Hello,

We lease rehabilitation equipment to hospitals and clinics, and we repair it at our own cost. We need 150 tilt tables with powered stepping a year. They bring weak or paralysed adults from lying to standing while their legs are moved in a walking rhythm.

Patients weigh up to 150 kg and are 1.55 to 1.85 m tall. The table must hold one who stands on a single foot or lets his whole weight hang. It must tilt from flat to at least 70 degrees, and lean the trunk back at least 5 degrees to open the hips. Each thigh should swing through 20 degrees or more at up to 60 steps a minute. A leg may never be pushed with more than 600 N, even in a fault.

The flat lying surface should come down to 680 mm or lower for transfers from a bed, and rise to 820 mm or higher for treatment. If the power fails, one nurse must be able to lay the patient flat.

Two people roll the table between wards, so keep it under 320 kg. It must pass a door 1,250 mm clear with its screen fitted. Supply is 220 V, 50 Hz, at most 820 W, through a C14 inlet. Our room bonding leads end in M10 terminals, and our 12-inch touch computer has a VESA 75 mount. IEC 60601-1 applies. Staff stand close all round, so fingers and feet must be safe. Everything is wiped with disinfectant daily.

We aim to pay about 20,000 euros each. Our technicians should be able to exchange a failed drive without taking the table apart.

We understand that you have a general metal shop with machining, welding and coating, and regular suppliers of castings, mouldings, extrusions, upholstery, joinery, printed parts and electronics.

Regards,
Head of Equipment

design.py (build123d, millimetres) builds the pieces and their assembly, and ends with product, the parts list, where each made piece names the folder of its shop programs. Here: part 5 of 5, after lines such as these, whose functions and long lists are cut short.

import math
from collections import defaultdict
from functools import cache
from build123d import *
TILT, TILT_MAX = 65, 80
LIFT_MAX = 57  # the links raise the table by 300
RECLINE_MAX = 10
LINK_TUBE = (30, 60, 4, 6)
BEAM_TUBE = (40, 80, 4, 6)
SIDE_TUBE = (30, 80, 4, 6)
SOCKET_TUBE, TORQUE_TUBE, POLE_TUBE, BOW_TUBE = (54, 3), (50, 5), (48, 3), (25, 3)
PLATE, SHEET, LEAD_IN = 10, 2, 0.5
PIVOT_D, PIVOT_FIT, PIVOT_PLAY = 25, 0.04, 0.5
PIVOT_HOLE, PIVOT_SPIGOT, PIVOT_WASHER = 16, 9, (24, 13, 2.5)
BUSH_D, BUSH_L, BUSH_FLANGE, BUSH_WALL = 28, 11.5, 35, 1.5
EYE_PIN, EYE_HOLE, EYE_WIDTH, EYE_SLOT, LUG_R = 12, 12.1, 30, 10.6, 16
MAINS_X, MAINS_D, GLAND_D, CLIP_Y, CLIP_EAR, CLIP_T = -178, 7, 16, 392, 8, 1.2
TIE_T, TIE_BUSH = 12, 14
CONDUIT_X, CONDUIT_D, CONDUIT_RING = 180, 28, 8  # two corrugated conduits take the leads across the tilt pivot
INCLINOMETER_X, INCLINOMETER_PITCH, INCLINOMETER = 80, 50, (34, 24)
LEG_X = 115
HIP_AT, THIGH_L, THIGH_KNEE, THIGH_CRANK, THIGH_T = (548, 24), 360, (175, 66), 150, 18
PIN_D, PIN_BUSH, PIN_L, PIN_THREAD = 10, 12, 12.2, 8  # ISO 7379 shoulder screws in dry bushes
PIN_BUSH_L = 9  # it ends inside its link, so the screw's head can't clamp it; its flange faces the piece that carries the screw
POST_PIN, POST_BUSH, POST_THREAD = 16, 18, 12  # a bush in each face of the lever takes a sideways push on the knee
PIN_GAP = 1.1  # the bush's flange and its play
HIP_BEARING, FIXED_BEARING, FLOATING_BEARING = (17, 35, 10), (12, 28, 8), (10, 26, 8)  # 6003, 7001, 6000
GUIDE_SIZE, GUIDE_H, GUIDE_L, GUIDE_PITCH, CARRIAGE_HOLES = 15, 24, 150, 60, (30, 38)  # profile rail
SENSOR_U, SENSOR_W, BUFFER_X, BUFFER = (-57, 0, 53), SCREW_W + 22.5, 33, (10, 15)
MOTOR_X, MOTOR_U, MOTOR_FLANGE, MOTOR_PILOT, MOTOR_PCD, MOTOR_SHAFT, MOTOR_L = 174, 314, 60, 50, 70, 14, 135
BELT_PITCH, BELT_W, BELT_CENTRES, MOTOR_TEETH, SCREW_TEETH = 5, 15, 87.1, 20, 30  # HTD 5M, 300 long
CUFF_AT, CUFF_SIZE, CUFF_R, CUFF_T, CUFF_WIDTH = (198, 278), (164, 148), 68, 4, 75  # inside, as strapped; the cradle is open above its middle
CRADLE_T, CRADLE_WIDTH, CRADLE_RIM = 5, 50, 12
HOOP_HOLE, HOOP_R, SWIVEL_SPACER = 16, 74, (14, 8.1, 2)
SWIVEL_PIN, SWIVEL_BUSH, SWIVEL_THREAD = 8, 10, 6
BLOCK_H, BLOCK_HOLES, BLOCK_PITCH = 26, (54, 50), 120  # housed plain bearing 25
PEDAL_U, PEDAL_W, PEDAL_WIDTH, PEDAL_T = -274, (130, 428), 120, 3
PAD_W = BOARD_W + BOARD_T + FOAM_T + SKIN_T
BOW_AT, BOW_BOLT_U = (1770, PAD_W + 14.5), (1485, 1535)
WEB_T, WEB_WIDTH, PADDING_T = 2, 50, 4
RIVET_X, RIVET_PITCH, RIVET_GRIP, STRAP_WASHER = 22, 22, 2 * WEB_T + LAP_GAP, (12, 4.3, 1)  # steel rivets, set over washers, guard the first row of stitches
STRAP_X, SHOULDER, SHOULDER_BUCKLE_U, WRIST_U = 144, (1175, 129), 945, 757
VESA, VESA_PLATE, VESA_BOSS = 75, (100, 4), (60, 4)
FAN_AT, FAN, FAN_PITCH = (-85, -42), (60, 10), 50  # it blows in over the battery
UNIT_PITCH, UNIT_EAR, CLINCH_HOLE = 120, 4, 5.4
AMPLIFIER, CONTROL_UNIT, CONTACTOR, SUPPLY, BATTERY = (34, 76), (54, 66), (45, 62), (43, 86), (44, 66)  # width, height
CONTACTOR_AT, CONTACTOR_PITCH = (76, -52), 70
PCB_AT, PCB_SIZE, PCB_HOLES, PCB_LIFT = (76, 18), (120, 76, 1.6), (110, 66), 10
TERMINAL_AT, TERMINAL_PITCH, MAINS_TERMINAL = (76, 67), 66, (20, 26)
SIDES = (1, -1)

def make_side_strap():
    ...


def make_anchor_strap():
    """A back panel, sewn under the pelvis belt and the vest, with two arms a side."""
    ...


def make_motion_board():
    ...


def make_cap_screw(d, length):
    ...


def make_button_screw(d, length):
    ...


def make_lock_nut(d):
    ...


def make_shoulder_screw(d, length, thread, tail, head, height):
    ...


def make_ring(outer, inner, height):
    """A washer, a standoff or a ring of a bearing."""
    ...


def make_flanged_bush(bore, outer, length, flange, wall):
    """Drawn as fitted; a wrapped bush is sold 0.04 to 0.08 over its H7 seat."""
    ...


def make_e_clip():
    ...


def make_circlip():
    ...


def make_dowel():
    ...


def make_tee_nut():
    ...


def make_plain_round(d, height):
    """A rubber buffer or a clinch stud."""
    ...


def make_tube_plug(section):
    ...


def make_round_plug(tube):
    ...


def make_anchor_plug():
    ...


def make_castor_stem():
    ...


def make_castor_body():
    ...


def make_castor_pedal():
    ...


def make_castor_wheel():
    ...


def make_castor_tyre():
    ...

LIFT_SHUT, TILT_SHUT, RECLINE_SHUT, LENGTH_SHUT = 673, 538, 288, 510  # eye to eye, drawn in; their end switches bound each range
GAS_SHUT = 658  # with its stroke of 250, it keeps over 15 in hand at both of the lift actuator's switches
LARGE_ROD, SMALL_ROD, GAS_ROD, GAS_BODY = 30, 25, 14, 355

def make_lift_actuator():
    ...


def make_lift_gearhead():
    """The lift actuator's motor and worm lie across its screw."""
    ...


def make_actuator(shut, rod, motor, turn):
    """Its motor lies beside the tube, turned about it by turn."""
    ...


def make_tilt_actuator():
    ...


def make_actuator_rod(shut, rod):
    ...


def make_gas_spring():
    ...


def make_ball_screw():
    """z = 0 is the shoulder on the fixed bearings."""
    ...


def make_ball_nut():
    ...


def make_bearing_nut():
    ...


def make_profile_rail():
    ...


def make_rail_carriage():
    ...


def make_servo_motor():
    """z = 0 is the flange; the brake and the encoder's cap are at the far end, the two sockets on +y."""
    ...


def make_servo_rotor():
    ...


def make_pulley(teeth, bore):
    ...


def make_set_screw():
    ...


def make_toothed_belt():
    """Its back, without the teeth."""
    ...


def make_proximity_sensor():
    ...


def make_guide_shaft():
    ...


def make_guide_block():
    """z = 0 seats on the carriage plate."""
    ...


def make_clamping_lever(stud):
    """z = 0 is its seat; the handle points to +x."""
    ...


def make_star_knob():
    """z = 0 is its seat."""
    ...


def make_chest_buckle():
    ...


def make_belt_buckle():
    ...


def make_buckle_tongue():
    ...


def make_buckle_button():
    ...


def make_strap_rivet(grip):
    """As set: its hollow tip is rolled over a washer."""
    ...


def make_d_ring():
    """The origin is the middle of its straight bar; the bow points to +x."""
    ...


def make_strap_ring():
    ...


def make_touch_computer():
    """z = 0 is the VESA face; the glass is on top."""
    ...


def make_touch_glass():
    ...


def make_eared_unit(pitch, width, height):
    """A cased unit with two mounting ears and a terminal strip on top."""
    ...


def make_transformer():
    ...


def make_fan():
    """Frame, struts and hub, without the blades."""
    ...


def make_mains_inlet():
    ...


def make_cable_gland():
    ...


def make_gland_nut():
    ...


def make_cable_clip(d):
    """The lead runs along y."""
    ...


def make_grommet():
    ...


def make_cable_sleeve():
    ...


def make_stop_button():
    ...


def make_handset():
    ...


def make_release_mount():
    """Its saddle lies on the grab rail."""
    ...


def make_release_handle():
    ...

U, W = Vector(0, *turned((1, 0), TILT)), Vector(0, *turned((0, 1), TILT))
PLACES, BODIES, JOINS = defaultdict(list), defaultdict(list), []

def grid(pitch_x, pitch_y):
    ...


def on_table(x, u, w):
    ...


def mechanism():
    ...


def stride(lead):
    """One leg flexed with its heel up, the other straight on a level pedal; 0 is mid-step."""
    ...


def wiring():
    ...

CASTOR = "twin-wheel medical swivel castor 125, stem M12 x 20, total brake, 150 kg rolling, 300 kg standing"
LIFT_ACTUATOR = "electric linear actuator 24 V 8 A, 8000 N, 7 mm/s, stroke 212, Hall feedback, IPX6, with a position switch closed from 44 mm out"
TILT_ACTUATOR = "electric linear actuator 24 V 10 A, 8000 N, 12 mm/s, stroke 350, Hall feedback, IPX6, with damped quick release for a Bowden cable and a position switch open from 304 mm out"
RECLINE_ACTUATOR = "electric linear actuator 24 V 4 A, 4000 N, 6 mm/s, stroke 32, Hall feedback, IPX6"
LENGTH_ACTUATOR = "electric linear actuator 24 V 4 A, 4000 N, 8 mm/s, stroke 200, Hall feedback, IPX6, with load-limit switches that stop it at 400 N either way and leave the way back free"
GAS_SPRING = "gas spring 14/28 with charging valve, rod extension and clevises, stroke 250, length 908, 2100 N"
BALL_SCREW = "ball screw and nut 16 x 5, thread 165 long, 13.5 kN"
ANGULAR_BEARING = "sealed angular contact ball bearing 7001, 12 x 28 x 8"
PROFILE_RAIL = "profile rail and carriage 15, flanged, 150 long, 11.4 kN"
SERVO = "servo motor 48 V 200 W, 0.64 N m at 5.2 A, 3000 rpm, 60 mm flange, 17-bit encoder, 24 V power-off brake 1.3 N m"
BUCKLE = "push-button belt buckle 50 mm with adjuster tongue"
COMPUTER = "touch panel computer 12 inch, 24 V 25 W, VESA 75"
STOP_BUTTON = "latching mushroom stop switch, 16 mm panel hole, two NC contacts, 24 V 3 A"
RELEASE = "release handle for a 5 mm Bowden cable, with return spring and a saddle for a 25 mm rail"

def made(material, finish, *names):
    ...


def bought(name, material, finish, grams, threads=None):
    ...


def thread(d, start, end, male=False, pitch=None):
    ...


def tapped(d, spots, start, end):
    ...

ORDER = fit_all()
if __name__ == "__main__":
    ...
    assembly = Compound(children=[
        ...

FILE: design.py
        *[place * make_side_strap() for place in PLACES["Side strap"]],  # Side strap
        *[place * make_anchor_strap() for place in PLACES["Anchor strap"]],  # Anchor strap
        *[place * make_motion_board() for place in PLACES["Motion board"]],  # Motion board
        *[place * make_cap_screw(3, 8) for place in PLACES["Screw M3x8"]],  # Screw M3x8
        *[place * make_cap_screw(4, 10) for place in PLACES["Screw M4x10"]],  # Screw M4x10
        *[place * make_cap_screw(4, 12) for place in PLACES["Screw M4x12"]],  # Screw M4x12
        *[place * make_cap_screw(4, 20) for place in PLACES["Screw M4x20"]],  # Screw M4x20
        *[place * make_cap_screw(4, 60) for place in PLACES["Screw M4x60"]],  # Screw M4x60
        *[place * make_cap_screw(5, 14) for place in PLACES["Screw M5x14"]],  # Screw M5x14
        *[place * make_cap_screw(5, 20) for place in PLACES["Screw M5x20"]],  # Screw M5x20
        *[place * make_cap_screw(5, 50) for place in PLACES["Screw M5x50"]],  # Screw M5x50
        *[place * make_cap_screw(6, 14) for place in PLACES["Screw M6x14"]],  # Screw M6x14
        *[place * make_cap_screw(6, 25) for place in PLACES["Screw M6x25"]],  # Screw M6x25
        *[place * make_cap_screw(6, 75) for place in PLACES["Screw M6x75"]],  # Screw M6x75
        *[place * make_cap_screw(8, 16) for place in PLACES["Screw M8x16"]],  # Screw M8x16
        *[place * make_cap_screw(8, 20) for place in PLACES["Screw M8x20"]],  # Screw M8x20
        *[place * make_cap_screw(8, 25) for place in PLACES["Screw M8x25"]],  # Screw M8x25
        *[place * make_cap_screw(8, 40) for place in PLACES["Screw M8x40"]],  # Screw M8x40
        *[place * make_cap_screw(8, 45) for place in PLACES["Screw M8x45"]],  # Screw M8x45
        *[place * make_cap_screw(8, 110) for place in PLACES["Screw M8x110"]],  # Screw M8x110
        *[place * make_cap_screw(10, 16) for place in PLACES["Screw M10x16"]],  # Screw M10x16
        *[place * make_cap_screw(10, 30) for place in PLACES["Screw M10x30"]],  # Screw M10x30
        *[place * make_cap_screw(12, 55) for place in PLACES["Screw M12x55"]],  # Screw M12x55
        *[place * make_button_screw(4, 6) for place in PLACES["Button screw M4x6"]],  # Button screw M4x6
        *[place * make_button_screw(4, 10) for place in PLACES["Button screw M4x10"]],  # Button screw M4x10
        *[place * make_button_screw(4, 12) for place in PLACES["Button screw M4x12"]],  # Button screw M4x12
        *[place * make_button_screw(5, 10) for place in PLACES["Button screw M5x10"]],  # Button screw M5x10
        *[place * make_button_screw(6, 16) for place in PLACES["Button screw M6x16"]],  # Button screw M6x16
        *[place * make_button_screw(6, 60) for place in PLACES["Button screw M6x60"]],  # Button screw M6x60
        *[place * make_cap_screw(6, 14) for place in PLACES["Guard screw, thread lock"]],  # Guard screw, thread lock
        *[place * make_lock_nut(4) for place in PLACES["Lock nut M4"]],  # Lock nut M4
        *[place * make_lock_nut(8) for place in PLACES["Lock nut M8"]],  # Lock nut M8
        *[place * make_lock_nut(12) for place in PLACES["Lock nut M12"]],  # Lock nut M12
        *[place * make_set_screw() for place in PLACES["Set screw"]],  # Set screw
        *[place * make_ring(20, 10.5, 2) for place in PLACES["Washer M10"]],  # Washer M10
        *[place * make_ring(*PIVOT_WASHER) for place in PLACES["Washer M12"]],  # Washer M12
        *[place * make_e_clip() for place in PLACES["Retaining clip"]],  # Retaining clip
        *[place * make_circlip() for place in PLACES["Circlip"]],  # Circlip
        *[place * make_dowel() for place in PLACES["Dowel"]],  # Dowel
        *[place * make_ring(4.2, 3, PCB_LIFT) for place in PLACES["Standoff"]],  # Standoff
        *[place * make_plain_round(4, 12) for place in PLACES["Clinch stud"]],  # Clinch stud
        *[place * make_flanged_bush(4, CLINCH_HOLE, 2.9, 7.9, 2) for place in PLACES["Clinch nut"]],  # Clinch nut
        *[place * make_ring(32, 8.4, 2) for place in PLACES["Large washer"]],  # Large washer
        *[place * make_ring(*STRAP_WASHER) for place in PLACES["Strap washer"]],  # Strap washer
        *[place * make_ring(9, 4.3, UNIT_EAR) for place in PLACES["Earth tag"]],  # Earth tag
        *[place * make_tee_nut() for place in PLACES["Tee nut"]],  # Tee nut
        *[place * make_flanged_bush(PIVOT_D, BUSH_D, BUSH_L, BUSH_FLANGE, BUSH_WALL) for place in PLACES["Pivot bush"]],  # Pivot bush
        *[place * make_ring(TIE_BUSH, EYE_PIN + 0.04, TIE_T) for place in PLACES["Tie bush"]],  # Tie bush
        *[place * make_flanged_bush(PIN_D + 0.04, PIN_BUSH, PIN_BUSH_L, 18, 1) for place in PLACES["Link bush"]],  # Link bush
        *[place * make_shoulder_screw(PIN_D, PIN_L, PIN_THREAD, 13, 16, 7) for place in PLACES["Shoulder screw"]],  # Shoulder screw
        *[place * make_flanged_bush(POST_PIN + 0.04, POST_BUSH, 9, 24, 1) for place in PLACES["Post bush"]],  # Post bush
        *[place * make_shoulder_screw(POST_PIN, THIGH_T + 2 * PIN_GAP, POST_THREAD, PLATE, 24, 11) for place in PLACES["Post screw"]],  # Post screw
        *[place * make_flanged_bush(SWIVEL_PIN + 0.04, SWIVEL_BUSH, 5.5, 15, 1) for place in PLACES["Swivel bush"]],  # Swivel bush
        *[place * make_ring(*SWIVEL_SPACER) for place in PLACES["Swivel spacer"]],  # Swivel spacer

        *[place * make_shoulder_screw(SWIVEL_PIN, 8.5, SWIVEL_THREAD, CRADLE_T, 16, 3) for place in PLACES["Swivel screw"]],  # Swivel screw
        *[place * make_tube_plug(LINK_TUBE) for place in PLACES["Link plug"]],  # Link plug
        *[place * make_tube_plug(BEAM_TUBE) for place in PLACES["Beam plug"]],  # Beam plug
        *[place * make_tube_plug(SIDE_TUBE) for place in PLACES["Side plug"]],  # Side plug
        *[place * make_round_plug(POLE_TUBE) for place in PLACES["Pole plug"]],  # Pole plug
        *[place * make_round_plug(SOCKET_TUBE) for place in PLACES["Socket cap"]],  # Socket cap
        *[place * make_anchor_plug() for place in PLACES["Anchor plug"]],  # Anchor plug
        *[place * make_plain_round(30, 10) for place in PLACES["Rest buffer"]],  # Rest buffer
        *[place * make_plain_round(*BUFFER) for place in PLACES["End buffer"]],  # End buffer
        *[place * make_castor_stem() for place in PLACES["Castor stem"]],  # Castor stem
        *[place * make_castor_body() for place in PLACES["Castor body"]],  # Castor body
        *[place * make_castor_pedal() for place in PLACES["Castor pedal"]],  # Castor pedal
        *[place * make_castor_wheel() for place in PLACES["Castor wheel"]],  # Castor wheel
        *[place * make_castor_tyre() for place in PLACES["Castor tyre"]],  # Castor tyre
        *[place * make_lift_actuator() for place in PLACES["Lift actuator"]],  # Lift actuator
        *[place * make_actuator_rod(LIFT_SHUT, LARGE_ROD) for place in PLACES["Lift actuator rod"]],  # Lift actuator rod
        *[place * make_tilt_actuator() for place in PLACES["Tilt actuator"]],  # Tilt actuator
        *[place * make_actuator_rod(TILT_SHUT, LARGE_ROD) for place in PLACES["Tilt actuator rod"]],  # Tilt actuator rod
        *[place * make_actuator(RECLINE_SHUT, SMALL_ROD, 46, 180) for place in PLACES["Recline actuator"]],  # Recline actuator
        *[place * make_actuator_rod(RECLINE_SHUT, SMALL_ROD) for place in PLACES["Recline actuator rod"]],  # Recline actuator rod
        *[place * make_actuator(LENGTH_SHUT, SMALL_ROD, 46, 180) for place in PLACES["Length actuator"]],  # Length actuator
        *[place * make_actuator_rod(LENGTH_SHUT, SMALL_ROD) for place in PLACES["Length actuator rod"]],  # Length actuator rod
        *[place * make_lift_gearhead() for place in PLACES["Lift gearhead"]],  # Lift gearhead
        *[place * make_gas_spring() for place in PLACES["Gas spring"]],  # Gas spring
        *[place * make_actuator_rod(GAS_SHUT, GAS_ROD) for place in PLACES["Gas spring rod"]],  # Gas spring rod
        *[place * make_ball_screw() for place in PLACES["Ball screw"]],  # Ball screw
        *[place * make_ball_nut() for place in PLACES["Ball nut"]],  # Ball nut
        *[place * make_bearing_nut() for place in PLACES["Bearing nut"]],  # Bearing nut
        *[place * make_ring(FIXED_BEARING[1], 17.2, FIXED_BEARING[2]) for place in PLACES["Angular bearing outer"]],  # Angular bearing outer
        *[place * make_ring(17.1, FIXED_BEARING[0], FIXED_BEARING[2]) for place in PLACES["Angular bearing inner"]],  # Angular bearing inner
        *[place * make_ring(FLOATING_BEARING[1], 15.2, FLOATING_BEARING[2]) for place in PLACES["Floating bearing outer"]],  # Floating bearing outer
        *[place * make_ring(15.1, FLOATING_BEARING[0], FLOATING_BEARING[2]) for place in PLACES["Floating bearing inner"]],  # Floating bearing inner
        *[place * make_ring(HIP_BEARING[1], 22.9, HIP_BEARING[2]) for place in PLACES["Hip bearing outer"]],  # Hip bearing outer
        *[place * make_ring(22.8, HIP_BEARING[0], HIP_BEARING[2]) for place in PLACES["Hip bearing inner"]],  # Hip bearing inner
        *[place * make_profile_rail() for place in PLACES["Profile rail"]],  # Profile rail
        *[place * make_rail_carriage() for place in PLACES["Rail carriage"]],  # Rail carriage
        *[place * make_servo_motor() for place in PLACES["Servo motor"]],  # Servo motor
        *[place * make_servo_rotor() for place in PLACES["Servo rotor"]],  # Servo rotor
        *[place * make_pulley(SCREW_TEETH, 10) for place in PLACES["Screw pulley"]],  # Screw pulley
        *[place * make_pulley(MOTOR_TEETH, MOTOR_SHAFT) for place in PLACES["Motor pulley"]],  # Motor pulley
        *[place * make_toothed_belt() for place in PLACES["Toothed belt"]],  # Toothed belt
        *[place * make_proximity_sensor() for place in PLACES["Proximity sensor"]],  # Proximity sensor
        *[place * make_guide_shaft() for place in PLACES["Guide shaft"]],  # Guide shaft
        *[place * make_guide_block() for place in PLACES["Guide block"]],  # Guide block
        *[place * make_clamping_lever(32) for place in PLACES["Clamping lever"]],  # Clamping lever
        *[place * make_clamping_lever(25) for place in PLACES["Spacing lever"]],  # Spacing lever
        *[place * make_clamping_lever(100) for place in PLACES["Screen lever"]],  # Screen lever
        *[place * make_star_knob() for place in PLACES["Cuff knob"]],  # Cuff knob
        *[place * make_chest_buckle() for place in PLACES["Chest buckle"]],  # Chest buckle
        *[place * make_belt_buckle() for place in PLACES["Belt buckle"]],  # Belt buckle
        *[place * make_buckle_button() for place in PLACES["Buckle button"]],  # Buckle button
        *[place * make_buckle_tongue() for place in PLACES["Buckle tongue"]],  # Buckle tongue
        *[place * make_strap_rivet(RIVET_GRIP) for place in PLACES["Strap rivet"]],  # Strap rivet
        *[place * make_strap_rivet(WEB_T + PADDING_T) for place in PLACES["Belt rivet"]],  # Belt rivet
        *[place * make_d_ring() for place in PLACES["D ring"]],  # D ring
        *[place * make_strap_ring() for place in PLACES["Strap ring"]],  # Strap ring
        *[place * make_touch_computer() for place in PLACES["Touch computer"]],  # Touch computer
        *[place * make_touch_glass() for place in PLACES["Touch glass"]],  # Touch glass
        *[place * make_eared_unit(UNIT_PITCH, *AMPLIFIER) for place in PLACES["Servo amplifier"]],  # Servo amplifier
        *[place * make_eared_unit(UNIT_PITCH, *CONTROL_UNIT) for place in PLACES["Actuator controller"]],  # Actuator controller
        *[place * make_eared_unit(CONTACTOR_PITCH, *CONTACTOR) for place in PLACES["Contactor"]],  # Contactor
        *[place * make_eared_unit(UNIT_PITCH, *SUPPLY) for place in PLACES["Servo supply"]],  # Servo supply
        *[place * make_eared_unit(UNIT_PITCH, *SUPPLY) for place in PLACES["Logic supply"]],  # Logic supply
        *[place * make_eared_unit(UNIT_PITCH, *BATTERY) for place in PLACES["Backup battery"]],  # Backup battery
        *[place * make_eared_unit(TERMINAL_PITCH, *MAINS_TERMINAL) for place in PLACES["Mains terminal"]],  # Mains terminal
        *[place * make_eared_unit(INCLINOMETER_PITCH, *INCLINOMETER) for place in PLACES["Inclinometer"]],  # Inclinometer
        *[place * make_transformer() for place in PLACES["Isolation transformer"]],  # Isolation transformer
        *[place * make_fan() for place in PLACES["Fan"]],  # Fan
        *[place * make_mains_inlet() for place in PLACES["Mains inlet"]],  # Mains inlet
        *[place * make_cable_gland() for place in PLACES["Cable gland"]],  # Cable gland
        *[place * make_gland_nut() for place in PLACES["Gland nut"]],  # Gland nut
        *[place * make_cable_clip(MAINS_D) for place in PLACES["Cable clip"]],  # Cable clip
        *[place * make_cable_clip(CONDUIT_D) for place in PLACES["Conduit clip"]],  # Conduit clip
        *[place * make_grommet() for place in PLACES["Grommet"]],  # Grommet
        *[place * make_cable_sleeve() for place in PLACES["Cable sleeve"]],  # Cable sleeve
        *[place * make_stop_button() for place in PLACES["Stop button"]],  # Stop button
        *[place * make_ring(21, 16, 4) for place in PLACES["Stop button nut"]],  # Stop button nut
        *[place * make_handset() for place in PLACES["Handset"]],  # Handset
        *[place * make_release_mount() for place in PLACES["Release mount"]],  # Release mount
        *[place * make_release_handle() for place in PLACES["Release handle"]],  # Release handle
    ])

    product = {
        "name": "Tilt table gait rehabilitation robot",
        "yearly": 150,
        "pieces": {
            **made("mild steel S235", "white paint", "Base rail", "Rail step", "Foot rail", "Outrigger", "Castor socket", "Socket foot", "Head cross member", "Foot cross member",
                   "Earth lug", "Post stub", "Link post", "Head lug", "Lift link", "Lift crank", "Tie crank", "Torque tube", "Crank lug", "Tie bar", "Pivot sleeve",
                   "Crush sleeve M8", "Crush sleeve M12", "Spine", "Spine arm", "Middle beam", "Box boss", "Middle cross tube",
                   "Front cheek", "Rear cheek", "Tilt lug", "Side tube", "Foot bar", "Hip tube", "Horn", "Hinge lug", "Shaft bracket", "Panel bridge", "Panel rib", "Cover boss", "Skirt",
                   "Back rail", "Back cross tube", "Back lug", "Bow post", "Bow bar", "Grab rail", "Console pad", "Pole flange", "Pole arm", "Pole", "Pole cap", "Pole lug",
                   "Pole cheek", "Hinge barrel", "Screen lug", "Screen boss", "Screen plate", "Pedal carrier", "Clamp block"),
            **made("steel DC01", "white paint", "Left cover", "Right cover", "Cover end", "Side trim", "Leg panel", "Drive guard", "Belt shield", "Inlet plate",
                   "Control chassis", "Power chassis", "Box wall", "Box lid", "Lift guard"),
            **made("mild steel S235", "#9a9c9e paint", "Carriage plate", "Carriage arm", "Middle arm", "Carriage lug"),
            **made("mild steel S235", "zinc steel", "Bearing cap", "Bearing retainer", "Motor bracket", "Push link"),
            **made("mild steel S235", "black paint", "Guide rod", "Cuff cradle", "Anchor bar"),
            **made("structural steel S355", "zinc steel", "Cuff post"),
            **made("alloy steel 42CrMo4", "zinc steel", "Pivot pin"),
            **made("alloy steel 42CrMo4", "blackened steel", "Eye pin", "Lever axle", "Rod stud", "Bearing spacer"),
            **made("stainless steel 304", "stainless steel", "Toe bar", "Stop bar", "Index collar", "Cuff fork", "Fork lug"),
            **made("aluminium 6061-T6", "black anodised aluminium", "Drive plate", "Fixed support", "Floating support", "Nut block"),
            **made("aluminium 6061-T6", "aluminium", "Thigh lever", "Lever hub", "Anchor post"),
            **made("aluminium 5052-H32", "aluminium", "Footplate", "Heel cup"),
            **made("spring steel", "zinc steel", "Pedal spring"),
            **made("acetal (POM)", "black plastic", "Spring seat", "Pedal bush"),
            **made("PA12", "black plastic", "Left belt cover", "Right belt cover"),
            **made("rubber", "#566270 plastic", "Tread"),
            **made("plywood", "plywood", "Pad board"),
            **made("foam", "foam", "Pad foam"),
            **made("leather", "#b9b6ad plastic", "Pad cover"),
            # Coated, so that it wipes clean
            **made("fabric", "black plastic", "Knee cuff", "Cuff strap", "Ring tab", "Foot strap", "Foot flap", "Vest", "Chest belt", "Pelvis belt", "Groin loop",
                   "Buckle tab", "Shoulder tab", "Suspension strap", "Shoulder pad", "Wrist loop", "Strap tail", "Side strap", "Anchor strap"),
            **made("FR4", "green plastic", "Motion board"),
            "Screw M3x8": {"bought": "ISO4762 M3x8"},
            "Screw M4x10": {"bought": "ISO4762 M4x10"},
            "Screw M4x12": {"bought": "ISO4762 M4x12"},
            "Screw M4x20": {"bought": "ISO4762 M4x20"},
            "Screw M4x60": {"bought": "ISO4762 M4x60"},
            "Screw M5x14": {"bought": "ISO4762 M5x14"},
            "Screw M5x20": {"bought": "ISO4762 M5x20"},
            "Screw M5x50": {"bought": "ISO4762 M5x50"},
            "Screw M6x14": {"bought": "ISO4762 M6x14"},
            "Screw M6x25": {"bought": "ISO4762 M6x25"},
            "Screw M6x75": {"bought": "ISO4762 M6x75"},
            "Screw M8x16": {"bought": "ISO4762 M8x16"},
            "Screw M8x20": {"bought": "ISO4762 M8x20"},
            "Screw M8x25": {"bought": "ISO4762 M8x25"},
            "Screw M8x40": {"bought": "ISO4762 M8x40"},
            "Screw M8x45": {"bought": "ISO4762 M8x45"},
            "Screw M8x110": {"bought": "ISO4762 M8x110"},
            "Screw M10x16": {"bought": "ISO4762 M10x16"},
            "Screw M10x30": {"bought": "ISO4762 M10x30"},
            "Screw M12x55": {"bought": "ISO4762 M12x55"},
            "Button screw M4x6": {"bought": "ISO7380 M4x6", "finish": "stainless steel"},
            "Button screw M4x10": {"bought": "ISO7380 M4x10", "finish": "stainless steel"},
            "Button screw M4x12": {"bought": "ISO7380 M4x12", "finish": "stainless steel"},
            "Button screw M5x10": {"bought": "ISO7380 M5x10", "finish": "stainless steel"},
            "Button screw M6x16": {"bought": "ISO7380 M6x16", "finish": "white paint"},
            "Button screw M6x60": {"bought": "ISO7380 M6x60", "finish": "stainless steel"},
            "Guard screw, thread lock": {"bought": "ISO4762 M6x14"},
            "Lock nut M4": {"bought": "ISO10511 M4"},
            "Lock nut M8": {"bought": "ISO7040 M8"},
            "Lock nut M12": {"bought": "ISO7040 M12"},
            "Set screw": {"bought": "ISO4026 M4x6"},
            "Washer M10": {"bought": "ISO7089 M10"},
            "Washer M12": {"bought": "ISO7089 M12"},
            "Retaining clip": {"bought": "DIN6799 9"},
            "Dowel": {"bought": "ISO2338 5x14"},
            "Circlip": {**bought("shaft circlip DIN 471 30 x 1.5, groove 28.6 x 1.6", "spring steel", "blackened steel", 3), "flexible": True},
            "Standoff": {"bought": "STANDOFF M3x10"},
            "Clinch stud": {"bought": "STUD M4x12"},
            "Clinch nut": {"bought": "CLINCH M4"},
            "Large washer": bought("large washer 8.4 x 32 x 2", "stainless steel", "stainless steel", 12),
            "Strap washer": bought("large washer ISO7093 M4, 12 x 1", "stainless steel", "stainless steel", 1),
            "Earth tag": bought("earth ring terminals M4 with toothed washers", "brass", "brass", 2),
            "Tee nut": bought("tee nut M6 x 12, four prongs, steel", "mild steel", "zinc steel", 4, [thread(6, (0, 0, -10.7), (0, 0, 1.3))]),
            "Pivot bush": bought("flanged composite bush 25 x 28 x 11.5, flange 35", "bronze with PTFE lining", "tin-plated steel", 15),
            "Tie bush": bought("wrapped composite bush 12 x 14 x 12", "bronze with PTFE lining", "tin-plated steel", 4),
            "Link bush": bought("flanged composite bush 10 x 12 x 9, flange 18", "bronze with PTFE lining", "tin-plated steel", 4),
            "Shoulder screw": bought("shoulder screw 10 x 12, M8, ISO 7379, 12.9, zinc flake, with locking patch", "alloy steel 12.9", "zinc steel", 22, [thread(8, (0, 0, 0), (0, 0, -13), True)]),
            "Post bush": bought("flanged composite bush 16 x 18 x 9, flange 24", "bronze with PTFE lining", "tin-plated steel", 5),
            "Post screw": bought("shoulder screw 16 x 20, M12 x 10, 12.9, zinc flake, with locking patch", "alloy steel 12.9", "zinc steel", 78, [thread(12, (0, 0, 0), (0, 0, -PLATE), True)]),
            "Swivel bush": bought("flanged composite bush 8 x 10 x 5.5, flange 15", "bronze with PTFE lining", "tin-plated steel", 2),
            "Swivel spacer": bought("shim ring 8 x 14 x 2, steel, DIN 988", "steel", "bright steel", 2),
            "Swivel screw": bought("shoulder screw 8 x 8.5, M6 x 5, low head, with locking patch", "stainless steel", "stainless steel", 8, [thread(6, (0, 0, 0), (0, 0, -CRADLE_T), True)]),
            "Link plug": bought("tube end plug 60 x 30 x 4", "LDPE", "black plastic", 10),
            "Beam plug": bought("tube end plug 80 x 40 x 4", "LDPE", "white plastic", 18),
            "Side plug": bought("tube end plug 80 x 30 x 4", "LDPE", "white plastic", 14),
            "Pole plug": bought("domed tube end plug dia. 48 x 3", "LDPE", "black plastic", 16),
            "Socket cap": bought("domed tube end plug dia. 54 x 3", "LDPE", "black plastic", 20),
            "Anchor plug": bought("push-in blanking plug for a 6.6 mm hole, head 12", "LDPE", "#b9b6ad plastic", 0.5),
            "Rest buffer": bought("self-adhesive rubber pad 30 x 10", "rubber", "black rubber", 9),
            "End buffer": bought("self-adhesive rubber buffer 10 x 15", "rubber", "black rubber", 1),
            "Castor stem": bought(CASTOR, "steel", "zinc steel", 130, [thread(12, (0, 0, 0), (0, 0, 20), True)]),
            "Castor body": bought(CASTOR, "PA6-GF30", "#c9c7c0 plastic", 520),
            "Castor pedal": bought(CASTOR, "PA6-GF30", "#3a3b42 plastic", 50),
            "Castor wheel": bought(CASTOR, "PA6", "#d9d0a8 plastic", 320),
            "Castor tyre": bought(CASTOR, "polyurethane", "#45464a plastic", 105),
            "Lift actuator": bought(LIFT_ACTUATOR, "aluminium and steel", "aluminium", 1300),
            "Lift actuator rod": bought(LIFT_ACTUATOR, "stainless steel", "chrome", 1200),
            "Tilt actuator": bought(TILT_ACTUATOR, "aluminium and steel", "black paint", 3600),
            "Tilt actuator rod": bought(TILT_ACTUATOR, "stainless steel", "chrome", 1100),
            "Recline actuator": bought(RECLINE_ACTUATOR, "aluminium and steel", "black paint", 1500),
            "Recline actuator rod": bought(RECLINE_ACTUATOR, "stainless steel", "chrome", 400),
            "Length actuator": bought(LENGTH_ACTUATOR, "aluminium and steel", "black paint", 1700),
            "Length actuator rod": bought(LENGTH_ACTUATOR, "stainless steel", "chrome", 800),
            "Lift gearhead": bought(LIFT_ACTUATOR, "aluminium and steel", "black paint", 2300),
            "Gas spring": bought(GAS_SPRING, "steel", "black paint", 420),
            "Gas spring rod": bought(GAS_SPRING, "steel", "chrome", 800),
            "Ball screw": bought(BALL_SCREW, "bearing steel", "bright steel", 290, [thread(12, (0, 0, -16), (0, 0, -30), True, 1)]),
            "Ball nut": bought(BALL_SCREW, "bearing steel", "grey steel", 220),
            "Bearing nut": bought("bearing lock nut M12 x 1 with collar", "steel", "blackened steel", 16, [thread(12, (0, 0, 0), (0, 0, 13), pitch=1)]),
            "Angular bearing outer": bought(ANGULAR_BEARING, "bearing steel", "bright steel", 15),
            "Angular bearing inner": bought(ANGULAR_BEARING, "bearing steel", "bright steel", 7),
            "Floating bearing outer": {"bought": "BEARING 6000"},
            "Floating bearing inner": {"bought": "BEARING 6000"},
            "Hip bearing outer": {"bought": "BEARING 6003"},
            "Hip bearing inner": {"bought": "BEARING 6003"},
            "Profile rail": bought(PROFILE_RAIL, "bearing steel", "bright steel", 200),
            "Rail carriage": bought(PROFILE_RAIL, "bearing steel", "grey steel", 170, tapped(5, grid(*CARRIAGE_HOLES), GUIDE_H, GUIDE_H - 8)),
            "Servo motor": bought(SERVO, "aluminium and steel", "black paint", 1000),
            "Servo rotor": bought(SERVO, "steel", "bright steel", 400),
            "Screw pulley": bought("timing pulley HTD 5M, 30 teeth, 15 mm belt, bore 10", "aluminium", "aluminium", 90, [thread(4, (5, 0, 4), (13, 0, 4))]),
            "Motor pulley": bought("timing pulley HTD 5M, 20 teeth, 15 mm belt, bore 14", "aluminium", "aluminium", 40, [thread(4, (7, 0, 4), (13, 0, 4))]),
            "Toothed belt": {**bought("timing belt HTD 5M, 15 wide, endless, 300 long", "rubber", "black rubber", 15), "flexible": True},
            "Proximity sensor": bought("inductive proximity sensor M8, 24 V, PNP", "stainless steel", "stainless steel", 14, [thread(8, (0, 0, 0), (0, 0, -26), True, 1)]),
            "Guide shaft": bought("hardened linear shaft 25 h6 x 440, ends tapped M10", "steel", "chrome", 1665, [thread(10, (0, 0, 0), (0, 0, 25)), thread(10, (0, 0, 440), (0, 0, 415))]),
            "Guide block": bought("housed linear plain bearing 25, self-aligning, PTFE-lined, block 76 x 67 x 51.5, 14 kN static", "aluminium with PTFE lining", "aluminium", 500, tapped(8, grid(*BLOCK_HOLES), 0, 18)),
            "Clamping lever": bought("adjustable clamping lever M8 x 32, lever 78 mm", "zinc", "black paint", 100, [thread(8, (0, 0, 0), (0, 0, -32), True)]),
            "Spacing lever": bought("adjustable clamping lever M8 x 25, lever 78 mm", "zinc", "black paint", 98, [thread(8, (0, 0, 0), (0, 0, -25), True)]),
            "Screen lever": bought("adjustable clamping lever M8 x 100, lever 78 mm", "zinc", "black paint", 123, [thread(8, (0, 0, 0), (0, 0, -100), True)]),
            "Cuff knob": bought("star knob 40, M8x20 stud, DIN 6336", "PA6", "black plastic", 28, [thread(8, (0, 0, 0), (0, 0, -20), True)]),
            "Chest buckle": bought("side-release buckle 40 mm, adjustable at both ends, acetal, black", "acetal", "black plastic", 22),
            "Belt buckle": bought(BUCKLE, "steel and ABS", "black plastic", 140),
            "Buckle button": bought(BUCKLE, "ABS", "red plastic", 4),
            "Buckle tongue": bought(BUCKLE, "steel", "chrome", 18),
            "Strap rivet": {**bought("semi-tubular rivet 4 x 8, large head 10, steel, nickel-plated", "mild steel", "chrome", 2), "set": True},
            "Belt rivet": {**bought("semi-tubular rivet 4 x 10, large head 10, steel, nickel-plated", "mild steel", "chrome", 2), "set": True},
            "D ring": bought("welded D-ring for 50 mm webbing, wire 3", "steel", "chrome", 8),
            "Strap ring": bought("rectangular strap ring 56 x 14, wire 4", "steel", "chrome", 15),
            "Touch computer": bought(COMPUTER, "aluminium and ABS", "black plastic", 3200, tapped(4, grid(VESA, VESA), 0, 9)),
            "Touch glass": bought(COMPUTER, "LCD", "#16202c plastic", 300),
            "Servo amplifier": bought("servo amplifier 48 V, 5 A, hardware trip at 5.2 A, RS-485, with safe torque off, brake output and brake chopper", "aluminium", "black paint", 450),
            "Actuator controller": bought("four-channel actuator control box 24 V, 10 A, RS-485, with overload cut-out", "ABS V0", "grey plastic", 700),
            "Contactor": bought("two-pole DC contactor 60 V 40 A, coil 24 V, with NC mirror contact", "PA6 V0", "grey plastic", 320),
            "Servo supply": bought("enclosed medical power supply 220 V to 48 V, 500 W", "aluminium", "aluminium", 750),
            "Logic supply": bought("enclosed medical power supply 220 V to 24 V, 400 W", "aluminium", "aluminium", 600),
            "Backup battery": bought("DC UPS 24 V 15 A with NiMH battery 2 Ah, charger, thermistor and fuse", "ABS V0", "black plastic", 750),
            "Mains terminal": bought("covered terminal block, three poles, 250 V 16 A", "PA6 V0", "grey plastic", 30),
            "Inclinometer": bought("inclinometer 0 to 90 degrees, 5 V, analogue", "aluminium", "black paint", 60),
            "Isolation transformer": bought("toroidal isolation transformer 220 V to 220 V, 1000 VA, with thermal fuse", "copper and steel", "black plastic", 8000),
            "Fan": bought("axial fan 60 x 60 x 10, 24 V 2 W, 25 m3/h, with M4 inserts", "PBT V0", "black plastic", 35, tapped(4, grid(FAN_PITCH, FAN_PITCH), 0, FAN[1])),
            "Mains inlet": bought("IEC appliance inlet with switch, filter and fuse, C14, 10 A, snap-in, 2 mm", "PA6", "black plastic", 60),
            "Cable gland": {"bought": "GLAND M16"},
            "Gland nut": bought("cable gland lock nut M16 x 1.5, nylon", "PA6", "grey plastic", 1, [thread(16, (0, 0, 0), (0, 0, 5))]),
            "Cable clip": bought("nylon P-clip 7 mm, 10 wide, M4, black", "PA6", "black plastic", 1),
            "Conduit clip": bought("nylon P-clip 28 mm, 10 wide, M4, black", "PA6", "black plastic", 2),
            "Grommet": bought("rubber grommet for a 40 mm hole, 40 x 32, 2 mm panel", "rubber", "black rubber", 6),
            "Cable sleeve": bought("push-in cable sleeve for a 12 mm hole, bore 7", "rubber", "white rubber", 1),
            "Stop button": bought(STOP_BUTTON, "PA6", "red plastic", 20, [thread(16, (0, 0, 0), (0, 0, -12), True, 1)]),
            "Stop button nut": bought(STOP_BUTTON, "PA6", "grey plastic", 1, [thread(16, (0, 0, 0), (0, 0, 4), pitch=1)]),
            "Handset": bought("hold-to-run handset 24 V, ten keys and a latching stop, on a coiled lead, with a 20 N holding magnet in its back", "ABS", "grey plastic", 160),
            "Release mount": bought(RELEASE, "PA6-GF30", "black plastic", 35),
            "Release handle": bought(RELEASE, "PA6-GF30", "red plastic", 15),
        },
        "bodies": BODIES,
        "joins": JOINS,  # frames are MIG welded; covers and pedals TIG welded
        **mechanism(),
        # 220 V, 3.7 A: fused inlet and switch on the base, 3 x 1 mm2 lead, 1000 VA isolation transformer, both supplies.
        #   Earth runs from the inlet to the base, and in the mains lead to the power chassis; from there to the middle frame and on to the control chassis.
        #   Each lid has its own lead, and two straps bridge the tilt pivot and two the recline pivot.
        # 48 V, 10 A: servo supply, first pole of the contactor, two amplifiers (limited to 4.7 A each); a 7 mm motor and brake lead and a 6 mm encoder lead to each servo.
        # 24 V, 15 A: logic supply, two fans (two-core 4 mm leads), battery unit, actuator controller, whose power stage runs through the contactor's second pole; it moves one
        #   actuator (10 A at most) at a time while a key is held, each on a 6 mm lead with its Hall signals. Their worms lock themselves.
        #   Beyond 65 degrees of tilt it keeps the lift 85 up, so that the pedals stay 120 above the floor.
        #   Should it fail, the position switches of the tilt and lift actuators, side by side in the supply of the contactor's coil, cut its power stage.
        #   Their cores run in the actuators' leads and on to the board with the handset's stop.
        #   Each amplifier feeds its servo's brake, 0.3 A; a key on the handset frees both from the battery, so that staff can straighten a leg.
        # 24 V, 1.8 A and 5 V, 0.1 A on the motion board: six proximity sensors (3 mm leads), inclinometer, contactor coil, brakes, and the screen on its own fuse (4 mm leads).
        # Two stop channels run through the stop buttons on cover and handset: one feeds the contactor's coil, whose mirror contact the board reads, and one the
        #   amplifiers' safe torque off. The handset's keys go straight to the actuator controller. RS-485 links the rest.
        # Emergency lowering needs no power: one hand on the grab rail squeezes the red handle, which frees the tilt actuator, and pushes the table back past its balance
        #   at 75 degrees (from 80 degrees 65 N with a patient of 75 kg, 145 N with 150 kg). It then sinks on the damper, and locks again when the hand lets go.
        "cables": wiring(),
        "order": ORDER,
        "tools": [{"on": "Pad board-1", "at": on_table(0, 720, PAD_W + 100), "payload_kg": 150},
                  *({"on": f"Cuff cradle-{k}", "at": on_table(s * LEG_X, *CUFF_AT), "payload_kg": 20} for k, s in enumerate(SIDES, 1))],
        "carries": [{"on": ["Pad board-1"], "newtons": 1500}],
        "show": [
            {"move": {"tilt": -TILT, "lift": LIFT_MAX, "leg length": 60}, "seconds": 2},
            {"move": {"recline": RECLINE_MAX, "leg length": 0}, "seconds": 0.7},
            {"move": {"tilt": 0, "lift": 0, "recline": 0, **stride(1)}, "seconds": 2},
            *({"move": stride(lead), "seconds": 0.75} for lead in (-1, 1, -1)),
            {"move": stride(0), "seconds": 0.4},
        ],
        "spec": {"grams": 280000, "volts": 220, "watts": 820,
                 "loads": [{"on": "Footplate-1", "newtons": 1500, "way": -U, "at": on_table(LEG_X, PEDAL_U, 200)},  # standing on one foot
                           {"on": "Bow bar-1", "newtons": 750, "way": -U, "at": on_table(STRAP_X, *BOW_AT)},  # hanging in both straps
                           {"on": "Cuff cradle-1", "newtons": 390, "way": -W, "at": on_table(LEG_X, CUFF_AT[0], CUFF_AT[1] - 80)}]},  # the servo at its limit
    }
